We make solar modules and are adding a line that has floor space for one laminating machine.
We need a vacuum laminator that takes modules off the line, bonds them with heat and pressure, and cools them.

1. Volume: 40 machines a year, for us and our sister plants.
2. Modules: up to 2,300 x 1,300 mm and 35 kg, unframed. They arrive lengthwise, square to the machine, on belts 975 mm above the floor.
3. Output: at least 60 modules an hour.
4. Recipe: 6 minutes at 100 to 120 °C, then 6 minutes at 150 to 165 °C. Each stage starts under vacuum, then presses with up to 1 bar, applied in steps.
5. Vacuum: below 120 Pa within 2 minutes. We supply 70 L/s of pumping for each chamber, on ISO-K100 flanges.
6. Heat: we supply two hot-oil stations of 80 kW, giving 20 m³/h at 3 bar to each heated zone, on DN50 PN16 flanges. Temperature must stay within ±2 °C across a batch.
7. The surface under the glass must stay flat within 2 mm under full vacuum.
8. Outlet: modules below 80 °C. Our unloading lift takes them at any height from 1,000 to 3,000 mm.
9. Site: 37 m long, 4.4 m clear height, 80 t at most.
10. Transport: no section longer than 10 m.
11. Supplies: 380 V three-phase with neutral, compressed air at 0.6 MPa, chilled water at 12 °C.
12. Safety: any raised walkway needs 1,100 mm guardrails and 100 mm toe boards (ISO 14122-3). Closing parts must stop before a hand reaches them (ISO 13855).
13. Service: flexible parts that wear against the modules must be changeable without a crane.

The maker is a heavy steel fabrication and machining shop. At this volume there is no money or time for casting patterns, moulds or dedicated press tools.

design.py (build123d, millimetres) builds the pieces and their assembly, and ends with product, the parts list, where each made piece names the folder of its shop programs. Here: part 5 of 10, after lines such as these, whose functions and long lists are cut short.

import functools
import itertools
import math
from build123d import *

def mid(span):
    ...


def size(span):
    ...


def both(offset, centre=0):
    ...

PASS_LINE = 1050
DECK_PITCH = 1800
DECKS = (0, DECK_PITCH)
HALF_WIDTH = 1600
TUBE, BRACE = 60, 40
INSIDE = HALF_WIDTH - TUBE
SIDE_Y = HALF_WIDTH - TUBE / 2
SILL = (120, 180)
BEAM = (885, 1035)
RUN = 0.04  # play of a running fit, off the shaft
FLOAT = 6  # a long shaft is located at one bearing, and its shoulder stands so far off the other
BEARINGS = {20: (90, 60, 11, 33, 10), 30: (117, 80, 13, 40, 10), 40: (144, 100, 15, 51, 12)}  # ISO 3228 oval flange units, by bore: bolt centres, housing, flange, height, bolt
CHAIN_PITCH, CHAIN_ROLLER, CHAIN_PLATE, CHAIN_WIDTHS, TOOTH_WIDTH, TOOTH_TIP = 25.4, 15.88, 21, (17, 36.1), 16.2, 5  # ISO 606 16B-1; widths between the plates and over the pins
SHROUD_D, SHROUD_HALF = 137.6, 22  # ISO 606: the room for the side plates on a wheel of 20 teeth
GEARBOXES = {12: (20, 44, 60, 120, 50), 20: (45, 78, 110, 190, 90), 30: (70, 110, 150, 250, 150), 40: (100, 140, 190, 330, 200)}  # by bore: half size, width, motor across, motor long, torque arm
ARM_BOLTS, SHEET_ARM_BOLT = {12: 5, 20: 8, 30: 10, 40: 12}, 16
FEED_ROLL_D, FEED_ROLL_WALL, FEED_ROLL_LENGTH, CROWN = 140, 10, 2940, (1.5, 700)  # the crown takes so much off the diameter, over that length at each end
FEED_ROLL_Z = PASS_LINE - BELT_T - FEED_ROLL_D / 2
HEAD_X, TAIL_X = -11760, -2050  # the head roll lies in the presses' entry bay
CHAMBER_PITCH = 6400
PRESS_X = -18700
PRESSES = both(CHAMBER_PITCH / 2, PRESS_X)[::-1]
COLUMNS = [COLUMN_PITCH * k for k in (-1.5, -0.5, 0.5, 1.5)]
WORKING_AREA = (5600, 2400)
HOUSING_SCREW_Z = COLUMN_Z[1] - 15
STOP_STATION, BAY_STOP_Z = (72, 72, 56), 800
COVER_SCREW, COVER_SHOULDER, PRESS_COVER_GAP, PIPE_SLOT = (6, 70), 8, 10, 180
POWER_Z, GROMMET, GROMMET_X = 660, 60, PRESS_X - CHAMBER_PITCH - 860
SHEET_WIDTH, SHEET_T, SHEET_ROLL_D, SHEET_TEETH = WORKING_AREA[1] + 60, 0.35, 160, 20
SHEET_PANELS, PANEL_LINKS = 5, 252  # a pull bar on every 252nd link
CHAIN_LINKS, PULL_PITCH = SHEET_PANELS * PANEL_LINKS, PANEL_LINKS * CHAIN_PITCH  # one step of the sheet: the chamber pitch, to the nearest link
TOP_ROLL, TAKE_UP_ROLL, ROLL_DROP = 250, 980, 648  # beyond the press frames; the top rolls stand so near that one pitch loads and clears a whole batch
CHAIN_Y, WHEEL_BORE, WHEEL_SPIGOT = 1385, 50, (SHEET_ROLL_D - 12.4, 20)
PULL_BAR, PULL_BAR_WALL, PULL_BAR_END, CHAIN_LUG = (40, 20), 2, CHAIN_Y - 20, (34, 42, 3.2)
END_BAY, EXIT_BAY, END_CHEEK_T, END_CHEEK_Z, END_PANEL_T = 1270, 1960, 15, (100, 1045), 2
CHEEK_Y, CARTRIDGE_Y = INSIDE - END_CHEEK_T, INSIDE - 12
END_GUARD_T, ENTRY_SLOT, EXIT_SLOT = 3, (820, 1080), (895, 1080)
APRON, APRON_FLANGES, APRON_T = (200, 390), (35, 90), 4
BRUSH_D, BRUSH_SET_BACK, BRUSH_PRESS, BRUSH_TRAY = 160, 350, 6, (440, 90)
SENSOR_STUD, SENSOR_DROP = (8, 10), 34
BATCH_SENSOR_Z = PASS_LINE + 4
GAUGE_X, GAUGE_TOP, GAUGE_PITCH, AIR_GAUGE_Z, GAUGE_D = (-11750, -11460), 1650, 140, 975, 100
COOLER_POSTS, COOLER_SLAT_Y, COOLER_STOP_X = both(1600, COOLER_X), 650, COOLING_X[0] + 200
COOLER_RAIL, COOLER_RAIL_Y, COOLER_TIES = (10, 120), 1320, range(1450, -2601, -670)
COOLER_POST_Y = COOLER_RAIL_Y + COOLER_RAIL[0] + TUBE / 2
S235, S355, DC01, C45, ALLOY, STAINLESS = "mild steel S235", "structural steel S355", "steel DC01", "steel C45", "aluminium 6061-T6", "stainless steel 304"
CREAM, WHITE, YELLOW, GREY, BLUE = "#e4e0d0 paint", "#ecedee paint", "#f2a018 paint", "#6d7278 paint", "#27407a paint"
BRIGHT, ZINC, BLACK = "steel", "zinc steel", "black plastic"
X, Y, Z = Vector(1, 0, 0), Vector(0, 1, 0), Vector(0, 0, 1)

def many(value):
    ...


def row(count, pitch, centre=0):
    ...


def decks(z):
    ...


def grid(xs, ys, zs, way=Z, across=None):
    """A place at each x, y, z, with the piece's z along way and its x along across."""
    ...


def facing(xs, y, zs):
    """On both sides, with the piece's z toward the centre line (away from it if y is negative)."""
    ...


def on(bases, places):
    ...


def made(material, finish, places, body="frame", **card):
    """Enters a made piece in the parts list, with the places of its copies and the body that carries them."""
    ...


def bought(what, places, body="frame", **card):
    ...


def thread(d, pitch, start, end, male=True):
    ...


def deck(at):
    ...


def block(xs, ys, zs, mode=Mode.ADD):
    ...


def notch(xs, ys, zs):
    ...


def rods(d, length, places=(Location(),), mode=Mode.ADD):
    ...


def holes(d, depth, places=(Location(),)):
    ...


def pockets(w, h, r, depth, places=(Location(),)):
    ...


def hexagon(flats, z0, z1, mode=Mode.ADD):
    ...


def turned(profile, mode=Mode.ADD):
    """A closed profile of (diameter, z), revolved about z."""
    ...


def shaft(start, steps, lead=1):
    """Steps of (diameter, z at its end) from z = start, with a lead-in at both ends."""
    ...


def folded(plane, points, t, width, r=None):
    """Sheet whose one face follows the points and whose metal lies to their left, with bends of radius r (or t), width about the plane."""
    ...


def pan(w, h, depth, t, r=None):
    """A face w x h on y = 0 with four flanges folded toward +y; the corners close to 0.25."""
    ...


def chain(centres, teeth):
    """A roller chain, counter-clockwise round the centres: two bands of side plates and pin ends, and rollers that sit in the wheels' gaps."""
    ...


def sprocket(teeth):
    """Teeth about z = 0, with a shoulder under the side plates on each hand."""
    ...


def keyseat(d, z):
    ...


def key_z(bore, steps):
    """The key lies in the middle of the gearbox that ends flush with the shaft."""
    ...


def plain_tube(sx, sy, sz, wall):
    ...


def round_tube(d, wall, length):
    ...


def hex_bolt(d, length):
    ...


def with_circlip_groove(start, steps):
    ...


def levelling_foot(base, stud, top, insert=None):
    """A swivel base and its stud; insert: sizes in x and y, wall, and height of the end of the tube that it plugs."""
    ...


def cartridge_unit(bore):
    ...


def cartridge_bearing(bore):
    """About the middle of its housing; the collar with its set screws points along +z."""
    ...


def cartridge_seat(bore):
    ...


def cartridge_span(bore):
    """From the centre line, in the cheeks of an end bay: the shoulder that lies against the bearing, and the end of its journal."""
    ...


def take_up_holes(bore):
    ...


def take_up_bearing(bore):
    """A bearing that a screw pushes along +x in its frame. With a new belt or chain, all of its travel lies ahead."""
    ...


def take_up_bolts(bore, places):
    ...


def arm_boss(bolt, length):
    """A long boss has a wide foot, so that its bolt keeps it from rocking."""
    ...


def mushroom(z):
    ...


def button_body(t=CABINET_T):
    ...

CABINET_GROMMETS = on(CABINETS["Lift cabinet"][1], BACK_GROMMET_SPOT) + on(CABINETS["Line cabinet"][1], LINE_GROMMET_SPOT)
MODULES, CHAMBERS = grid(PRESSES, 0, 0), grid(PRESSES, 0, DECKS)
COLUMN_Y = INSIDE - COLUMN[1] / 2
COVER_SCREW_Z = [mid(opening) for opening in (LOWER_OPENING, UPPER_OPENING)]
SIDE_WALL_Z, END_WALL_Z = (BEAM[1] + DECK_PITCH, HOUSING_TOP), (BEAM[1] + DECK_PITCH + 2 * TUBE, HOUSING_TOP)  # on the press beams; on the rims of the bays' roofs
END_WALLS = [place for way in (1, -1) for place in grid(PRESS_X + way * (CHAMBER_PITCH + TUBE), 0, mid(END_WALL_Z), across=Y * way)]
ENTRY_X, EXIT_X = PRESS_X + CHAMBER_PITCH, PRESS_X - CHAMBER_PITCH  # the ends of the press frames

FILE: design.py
BATCH_STOP_X = PRESSES[0] - WORKING_AREA[0] / 2 + CHAMBER_PITCH  # the batch waits with its front edge here, one pitch from the far end of the working area
SHEET_ROLL_Z = (PASS_LINE - SHEET_ROLL_D / 2 - ROLL_DROP, PASS_LINE - SHEET_ROLL_D / 2)
SPARE_CHAIN = (CHAIN_LINKS - SHEET_TEETH) * CHAIN_PITCH - 4 * (CHAMBER_PITCH + TOP_ROLL) - (TAKE_UP_ROLL - TOP_ROLL) - math.hypot(TAKE_UP_ROLL - TOP_ROLL, ROLL_DROP)
DRIVE_ROLL = TOP_ROLL + round((SPARE_CHAIN ** 2 - ROLL_DROP ** 2) / (2 * SPARE_CHAIN))  # it lies under the cooling belt, as far out as the chain's length asks
LOOP_CORNERS = [(EXIT_X - DRIVE_ROLL, SHEET_ROLL_Z[0]), (ENTRY_X + TAKE_UP_ROLL, SHEET_ROLL_Z[0]), (ENTRY_X + TOP_ROLL, SHEET_ROLL_Z[1]), (EXIT_X - TOP_ROLL, SHEET_ROLL_Z[1])]
LOOP_CENTRES = [(x - PRESS_X, z - mid(SHEET_ROLL_Z)) for x, z in LOOP_CORNERS]

END_POSTS = grid((EXIT_X - EXIT_BAY + TUBE / 2, ENTRY_X + END_BAY - TUBE / 2), both(SIDE_Y), 0)
BAY_Z, POST_WALL = (SILL[0], BEAM[1] + DECK_PITCH + TUBE), 6  # the bays' roofs lie above the upper pass line
ENTRY_PANEL, EXIT_PANEL = (ENTRY_X, ENTRY_X + END_BAY - TUBE), (EXIT_X - EXIT_BAY + TUBE, EXIT_X)
PANEL_SCREW_Z = (BAY_Z[0] + 80, DECK_PITCH + 890)
BRUSH_X, BRUSH_Z = EXIT_X - DRIVE_ROLL + BRUSH_SET_BACK, SHEET_ROLL_Z[0] - (SHEET_ROLL_D + BRUSH_D) / 2 + BRUSH_PRESS  # the taut sheet is bent up over it
SHEET_ROLLS = [place for x, z in LOOP_CORNERS for place in grid(x, 0, decks(z), Y)]
SHEET_BEARINGS = [place for x, z in LOOP_CORNERS[:1] + LOOP_CORNERS[2:] for place in facing(x, CARTRIDGE_Y, decks(z))]
SHEET_TAKE_UPS = facing(ENTRY_X + TAKE_UP_ROLL, CHEEK_Y, decks(SHEET_ROLL_Z[0]))
BRUSH_BEARINGS = facing(BRUSH_X, CARTRIDGE_Y, decks(BRUSH_Z))
END_MOTOR_Y = HALF_WIDTH + 9
SHEET_MOTORS = grid(EXIT_X - DRIVE_ROLL, END_MOTOR_Y, decks(SHEET_ROLL_Z[0]), Y, -X)
BRUSH_MOTORS = grid(BRUSH_X, END_MOTOR_Y, decks(BRUSH_Z), Y, -X)
ENTRY_DRIVES = [(HEAD_X, FEED_ROLL_Z, 30, ARM_BOLTS[30])]  # x, z, bore, and the torque arm's bolt
EXIT_DRIVES = [(*LOOP_CORNERS[0], 40, SHEET_ARM_BOLT), (BRUSH_X, BRUSH_Z, 30, ARM_BOLTS[30])]
ROUND_THE_ENDS = [2 * CHAMBER_PITCH + TOP_ROLL + low + math.hypot(low - TOP_ROLL, ROLL_DROP) + SHEET_TEETH / 2 * CHAIN_PITCH for low in (DRIVE_ROLL, TAKE_UP_ROLL)]  # chain from the middle of the top run to the point under it
# The bars are one step apart along the chain: at every stop three lie on the top run, 250 outside the lids' ends, and two on the return
PULL_BARS = [(x, 1) for x in row(3, PULL_PITCH)] + [(way * (length - 2 * PULL_PITCH), -1) for way, length in zip((-1, 1), ROUND_THE_ENDS)]
PULL_BAR_HEIGHT = (ROLL_DROP + SHEET_ROLL_D + PULL_BAR[1]) / 2 + SHEET_T  # from the middle of the loop
GAUGE_SPOTS = (grid([x - mid(ENTRY_PANEL) for x in GAUGE_X], 0, [GAUGE_TOP - GAUGE_PITCH * k - mid(BAY_Z) for k in range(4)], Y)
               + grid(GAUGE_X[0] - mid(ENTRY_PANEL), 0, AIR_GAUGE_Z - mid(BAY_Z), Y))
GAUGE_PANEL_AT = grid(mid(ENTRY_PANEL), -HALF_WIDTH, mid(BAY_Z))


def sheet_roll(at):
    top, last = at.Z % DECK_PITCH > mid(SHEET_ROLL_Z), at.X < PRESS_X
    return f"{deck(at)} sheet" if last and not top else f"{deck(at)} {'exit' if last else 'entry'} {'roll' if top else 'return roll'}"


def brush(at):
    return f"{deck(at)} brush"


def cheek_holes(d, xs, zs):
    holes(d, END_CHEEK_T, grid(xs, -END_CHEEK_T / 2, [z % DECK_PITCH - mid(END_CHEEK_Z) for z in many(zs)], Y))


def end_cheek(start, panel, window, driven):
    """Its x runs outward from the press frame's end at start."""
    block((0, size(panel) + TUBE), both(END_CHEEK_T / 2), both(size(END_CHEEK_Z) / 2))
    pockets(window, 480, 60, END_CHEEK_T, grid(160 + window / 2, -END_CHEEK_T / 2, 30, Y))
    cheek_holes(cartridge_seat(40), TOP_ROLL, SHEET_ROLL_Z[1])
    cheek_holes(COVER_SCREW[0], size(panel) / 2, PANEL_SCREW_Z)
    for x, z, bore, bolt in driven:
        cheek_holes(cartridge_seat(bore), abs(x - start), z)
        cheek_holes(bolt, abs(x + GEARBOXES[bore][4] - start), z)


@made(S235, CREAM, grid(ENTRY_X, both(CHEEK_Y + END_CHEEK_T / 2), decks(mid(END_CHEEK_Z))))
def make_entry_cheek():
    with BuildPart() as part:
        end_cheek(ENTRY_X, ENTRY_PANEL, 520, ENTRY_DRIVES)
        cheek_holes(BEARINGS[40][4], [TAKE_UP_ROLL + x for x in take_up_holes(40)], SHEET_ROLL_Z[0])
        cheek_holes(SENSOR_STUD[0], BATCH_STOP_X - ENTRY_X, BATCH_SENSOR_Z - SENSOR_DROP)
    return part.part


@made(S235, CREAM, grid(EXIT_X, both(CHEEK_Y + END_CHEEK_T / 2), decks(mid(END_CHEEK_Z)), across=-X))
def make_exit_cheek():
    with BuildPart() as part:
        end_cheek(EXIT_X, EXIT_PANEL, 1200, EXIT_DRIVES)
    return part.part


@made(S235, CREAM, on(END_POSTS, grid(0, 0, mid(BAY_Z))))
def make_end_post():
    return plain_tube(TUBE, TUBE, size(BAY_Z), POST_WALL)


SENSOR_SOCKET = grid(-20, 0, 22, -X)
SENSOR_PLACES = grid(BATCH_STOP_X, -CHEEK_Y, decks(BATCH_SENSOR_Z - SENSOR_DROP), Y, Z) + grid(COOLER_STOP_X, COOLER_RAIL_Y, decks(BATCH_SENSOR_Z - SENSOR_DROP), -Y, Z)


@bought("diffuse laser sensor on a stud M8, 24 V 0.8 W, range 1500", SENSOR_PLACES, finish=GREY, grams=120, threads=[thread(SENSOR_STUD[0], 1.25, (0, 0, 0), (0, 0, -SENSOR_STUD[1]))])
def make_batch_sensor():
    """It looks across the pass line and stops the batch by its front edge: before the sheet, and at the cooling belt's end until the unloading lift stands ready."""
    with BuildPart() as part:
        block((-20, SENSOR_DROP + 12), both(11), (0, 44))
        holes(12, 1, grid(SENSOR_DROP, 0, 43))
        rods(*SENSOR_STUD, grid(0, 0, -SENSOR_STUD[1]))
    return part.part


@bought("levelling foot M20, base 100, with insert for tube 60 x 60 x 6", END_POSTS + grid(COOLER_POSTS, both(COOLER_POST_Y), 0), finish=ZINC, grams=1200)
def make_post_foot():
    return levelling_foot(100, 20, SILL[0], (TUBE, TUBE, POST_WALL, SILL[0]))


@made(STAINLESS, STAINLESS, grid(EXIT_X - TOP_ROLL, 0, decks(PASS_LINE - 2)))
def make_apron():
    """Bridges the gap between sheet and cooling belt, and ties the cheeks."""
    (near, far), (short, long) = APRON, APRON_FLANGES
    with BuildPart() as part:
        folded(Plane.XZ, [(-near, -short), (-near, 0), (-far, 0), (-far, -long)], APRON_T, 2 * CHEEK_Y)
    return part.part


@made(DC01, CREAM, grid(BRUSH_X, 0, decks(BRUSH_Z - BRUSH_D / 2 - 30), -Y))
def make_brush_tray():
    """Catches what the brush takes off the sheet; it is cleaned through the cheek's window."""
    with BuildPart() as part:
        pan(BRUSH_TRAY[0], 2 * CHEEK_Y, BRUSH_TRAY[1], END_PANEL_T, 2 * END_PANEL_T)
        notch(both(160), (36, BRUSH_TRAY[1]), both(CHEEK_Y))  # keeps its welds away from the bearings
    return part.part


def end_panel(span, way=1, driven=(), stop=None):
    """way: -1 on the far side, where its x runs against the machine's."""
    def spots(xs, zs):
        return grid([way * (x - mid(span)) for x in many(xs)], 0, [z - mid(BAY_Z) for z in many(zs)], Y)

    pan(size(span), size(BAY_Z) - 2, TUBE, END_PANEL_T, 2 * END_PANEL_T)
    holes(COVER_SHOULDER + 1, END_PANEL_T, spots(mid(span), PANEL_SCREW_Z))
    for x, z, bore, bolt in driven:
        holes(bore + 6, END_PANEL_T, spots(x, decks(z)))
        holes(arm_boss(bolt, END_MOTOR_Y - INSIDE) + 6, END_PANEL_T, spots(x + GEARBOXES[bore][4], decks(z)))
    if stop:
        holes(22.3, END_PANEL_T, spots(stop, BAY_STOP_Z))


@made(DC01, CREAM, GAUGE_PANEL_AT)
def make_gauge_panel():
    with BuildPart() as part:
        end_panel(ENTRY_PANEL)
        holes(GAUGE_D + 0.2, END_PANEL_T, GAUGE_SPOTS)
    return part.part


@made(DC01, CREAM, grid(mid(ENTRY_PANEL), HALF_WIDTH, mid(BAY_Z), across=-X))
def make_feed_panel():
    with BuildPart() as part:
        end_panel(ENTRY_PANEL, -1, ENTRY_DRIVES, ENTRY_X + TOP_ROLL)
    return part.part


@made(DC01, CREAM, grid(mid(EXIT_PANEL), -HALF_WIDTH, mid(BAY_Z)))
def make_end_panel():
    with BuildPart() as part:
        end_panel(EXIT_PANEL, stop=EXIT_X - TOP_ROLL)
    return part.part


@made(DC01, CREAM, grid(mid(EXIT_PANEL), HALF_WIDTH, mid(BAY_Z), across=-X))
def make_drive_panel():
    with BuildPart() as part:
        end_panel(EXIT_PANEL, -1, EXIT_DRIVES, EXIT_X - TOP_ROLL)
        holes(GROMMET, END_PANEL_T, grid(mid(EXIT_PANEL) - GROMMET_X, 0, decks(POWER_Z - mid(BAY_Z)), Y))
    return part.part


@bought("emergency stop button 22 mm, mushroom 40, two break contacts, M12 socket, snap-in", facing(EXIT_X - TOP_ROLL, HALF_WIDTH, BAY_STOP_Z) + grid(ENTRY_X + TOP_ROLL, HALF_WIDTH, BAY_STOP_Z, -Y),
        material="PA6", finish="#b3261e plastic", grams=80)
def make_bay_stop_button():
    with BuildPart() as part:
        button_body(END_PANEL_T)
        mushroom(0)
    return part.part


def end_guard(half, zs):
    """Closes a bay's end but for a slot at each pass line, so that every chain wheel lies beyond arm's reach."""
    block((0, END_GUARD_T), both(HALF_WIDTH - 10), BAY_Z)
    for level, top in zip(DECKS, (zs[1], DECK_PITCH)):
        pockets(2 * half, top - zs[0], 10, END_GUARD_T, grid(0, 0, level + mid((zs[0], top)), X))


@made(S235, "#3a3b3a paint", grid(ENTRY_X + END_BAY, 0, 0))
def make_entry_guard():
    with BuildPart() as part:
        end_guard(FEED_ROLL_LENGTH / 2, ENTRY_SLOT)
        holes(44, END_GUARD_T, grid(0, CHEEK_Y - 6, decks(POWER_Z), X))
    return part.part


@made(S235, CREAM, grid(EXIT_X - EXIT_BAY - END_GUARD_T, 0, 0))
def make_exit_guard():
    with BuildPart() as part:
        end_guard(COOLER_RAIL_Y + 26, EXIT_SLOT)
    return part.part


def roof(length):
    with BuildPart() as part:
        pan(length, 2 * HALF_WIDTH, TUBE, END_PANEL_T, 2 * END_PANEL_T)
    return part.part


@made(DC01, CREAM, grid(ENTRY_X + END_BAY / 2, 0, BAY_Z[1], -Y))
def make_entry_roof():
    return roof(END_BAY)


@made(DC01, CREAM, grid(EXIT_X - EXIT_BAY / 2, 0, BAY_Z[1], -Y))
def make_exit_roof():
    return roof(EXIT_BAY)


COVER_SCREWS = (on(MODULES, grid(COLUMNS[1:3], -HALF_WIDTH, COVER_SCREW_Z, -Y) + grid(COLUMNS[1:3], HALF_WIDTH, COVER_SCREW_Z, Y))
                + facing((mid(EXIT_PANEL), mid(ENTRY_PANEL)), -HALF_WIDTH, PANEL_SCREW_Z)
                + on(MODULES, grid(COLUMNS, -HALF_WIDTH, HOUSING_SCREW_Z, -Y) + grid(COLUMNS[1:3], HALF_WIDTH, HOUSING_SCREW_Z, Y))
                + on(END_WALLS, grid(both(COLUMN_Y), 0, HOUSING_SCREW_Z - mid(END_WALL_Z), -Y)))


@bought("guard screw M6 with shoulder 8 x 60, hexagon head and captive washer 30", COVER_SCREWS,
        finish=ZINC, grams=39, threads=[thread(COVER_SCREW[0], 1, (0, 0, -TUBE), (0, 0, -COVER_SCREW[1]))])
def make_cover_screw():
    """Press covers, bay panels and the housing's walls are fixed guards: none comes off without a spanner. It tightens on its shoulder. In a seam, its washer holds the covers on both hands."""
    d, length = COVER_SCREW
    with BuildPart() as part:
        shaft(-length, [(d, -TUBE), (COVER_SHOULDER, 0), (30, 2)], 0.5)
        hexagon(10, 2, 6)
    return part.part


@bought("rubber grommet for a hole of 60, bore 48", grid(GROMMET_X, HALF_WIDTH, decks(POWER_Z), -Y) + CABINET_GROMMETS, material="rubber CR", finish="black rubber", grams=14)
def make_grommet():
    with BuildPart() as part:
        shaft(-3, [(GROMMET + 8, 0), (GROMMET, END_PANEL_T), (GROMMET + 3, END_PANEL_T + 3)])
        holes(GROMMET - 12, 20, grid(0, 0, -10))
    return part.part


GAUGE_PORT = grid(0, 16, 44, Y)


def gauge():
    with BuildPart() as part:
        turned([(0, -5), (GAUGE_D - 6, -5), (GAUGE_D, -10), (GAUGE_D + 8, -8), (GAUGE_D + 12, 0), (GAUGE_D, 0), (GAUGE_D, 2), (GAUGE_D + 1.2, 2), (GAUGE_D - 2, 9), (GAUGE_D - 2, 36), (13, 36), (13, 52), (0, 52)])
        rods(11, 16, on(GAUGE_PORT, grid(0, 0, -16)))
    return part.part


@bought("panel vacuum gauge 100, -1 to 0 bar, with snap ring", on(GAUGE_PANEL_AT, GAUGE_SPOTS[:-1]), material="ABS", finish="#8f9296 plastic", grams=350)
def make_vacuum_gauge():
    return gauge()


@bought("panel pressure gauge 100, 0 to 10 bar, with snap ring", on(GAUGE_PANEL_AT, GAUGE_SPOTS[-1:]), material="ABS", finish="#8f9296 plastic", grams=350)
def make_air_gauge():
    return gauge()


@made(S235, BRIGHT, SHEET_ROLLS, sheet_roll)
def make_sheet_roll():
    return round_tube(SHEET_ROLL_D, 6, 2 * (CHAIN_Y - SHROUD_HALF))


@made(S355, BRIGHT, [place for x, z in LOOP_CORNERS for place in facing(x, CHAIN_Y, decks(z))], sheet_roll)
def make_chain_wheel():
    with BuildPart() as part:
        sprocket(SHEET_TEETH)
        rods(*WHEEL_SPIGOT, grid(0, 0, SHROUD_HALF))
        holes(WHEEL_BORE, 100, grid(0, 0, -50))
    return part.part


def sheet_shaft(shoulder, journal, end=None):
    return -journal, [(40 - RUN, FLOAT - shoulder), (WHEEL_BORE - 0.1, shoulder), (40 - RUN, end or journal)]


SHEET_SHAFT, SHEET_DRIVE_SHAFT = sheet_shaft(*cartridge_span(40)), sheet_shaft(*cartridge_span(40), END_MOTOR_Y + GEARBOXES[40][1])
TAKE_UP_SHAFT = sheet_shaft(CHEEK_Y - BEARINGS[40][3] - 0.1, CHEEK_Y - FLOAT - 1)


@made(S355, BRIGHT, grid((ENTRY_X + TOP_ROLL, EXIT_X - TOP_ROLL), 0, decks(SHEET_ROLL_Z[1]), Y), sheet_roll)
def make_sheet_shaft():
    with BuildPart() as part:
        shaft(*SHEET_SHAFT)
    return part.part


@made(S355, BRIGHT, grid(ENTRY_X + TAKE_UP_ROLL, 0, decks(SHEET_ROLL_Z[0]), Y), sheet_roll)
def make_take_up_shaft():
    with BuildPart() as part:
        shaft(*TAKE_UP_SHAFT)
    return part.part


@made(S355, BRIGHT, grid(EXIT_X - DRIVE_ROLL, 0, decks(SHEET_ROLL_Z[0]), Y, -X), sheet_roll)
def make_sheet_drive_shaft():
    with BuildPart() as part:
        shaft(*with_circlip_groove(*SHEET_DRIVE_SHAFT))
        keyseat(40, key_z(40, SHEET_DRIVE_SHAFT))
    return part.part


@bought(cartridge_unit(40), SHEET_BEARINGS, finish=BLUE, grams=1200)
def make_sheet_bearing():
    return cartridge_bearing(40)


@bought("take-up bearing unit UCT208 in its frame, bore 40, 150 travel", SHEET_TAKE_UPS, finish=BLUE, grams=6200)
def make_sheet_take_up():
    return take_up_bearing(40)


@bought(cartridge_unit(30), BRUSH_BEARINGS, finish=BLUE, grams=800)
def make_brush_bearing():
    return cartridge_bearing(30)


@bought("ISO4017 M12x30", take_up_bolts(40, SHEET_TAKE_UPS))
def make_bearing_bolt():
    return hex_bolt(12, 30)


@bought(f"roller chain 16B-1, {CHAIN_LINKS} links, with a connecting link every {PANEL_LINKS} that has a bent weld-on lug on the inner side",
        grid(PRESS_X, CHAIN_Y, decks(mid(SHEET_ROLL_Z)), -Y), material=S355, finish="blackened steel", grams=87000)
def make_sheet_chain():
    (w, reach, t), under_wall = CHAIN_LUG, PULL_BAR_HEIGHT + PULL_BAR[1] / 2 - PULL_BAR_WALL
    plate = (CHAIN_WIDTHS[1] / 2 - 2 - t, CHAIN_WIDTHS[1] / 2 - 2)
    with BuildPart() as part:
        chain(LOOP_CENTRES, SHEET_TEETH)
        for x, side in PULL_BARS:
            block(both(w / 2, x), (side * (under_wall - CHAIN_PLATE), side * under_wall), plate)
            block(both(w / 2, x), (side * (under_wall - t), side * under_wall), (plate[0], reach))
    return part.part
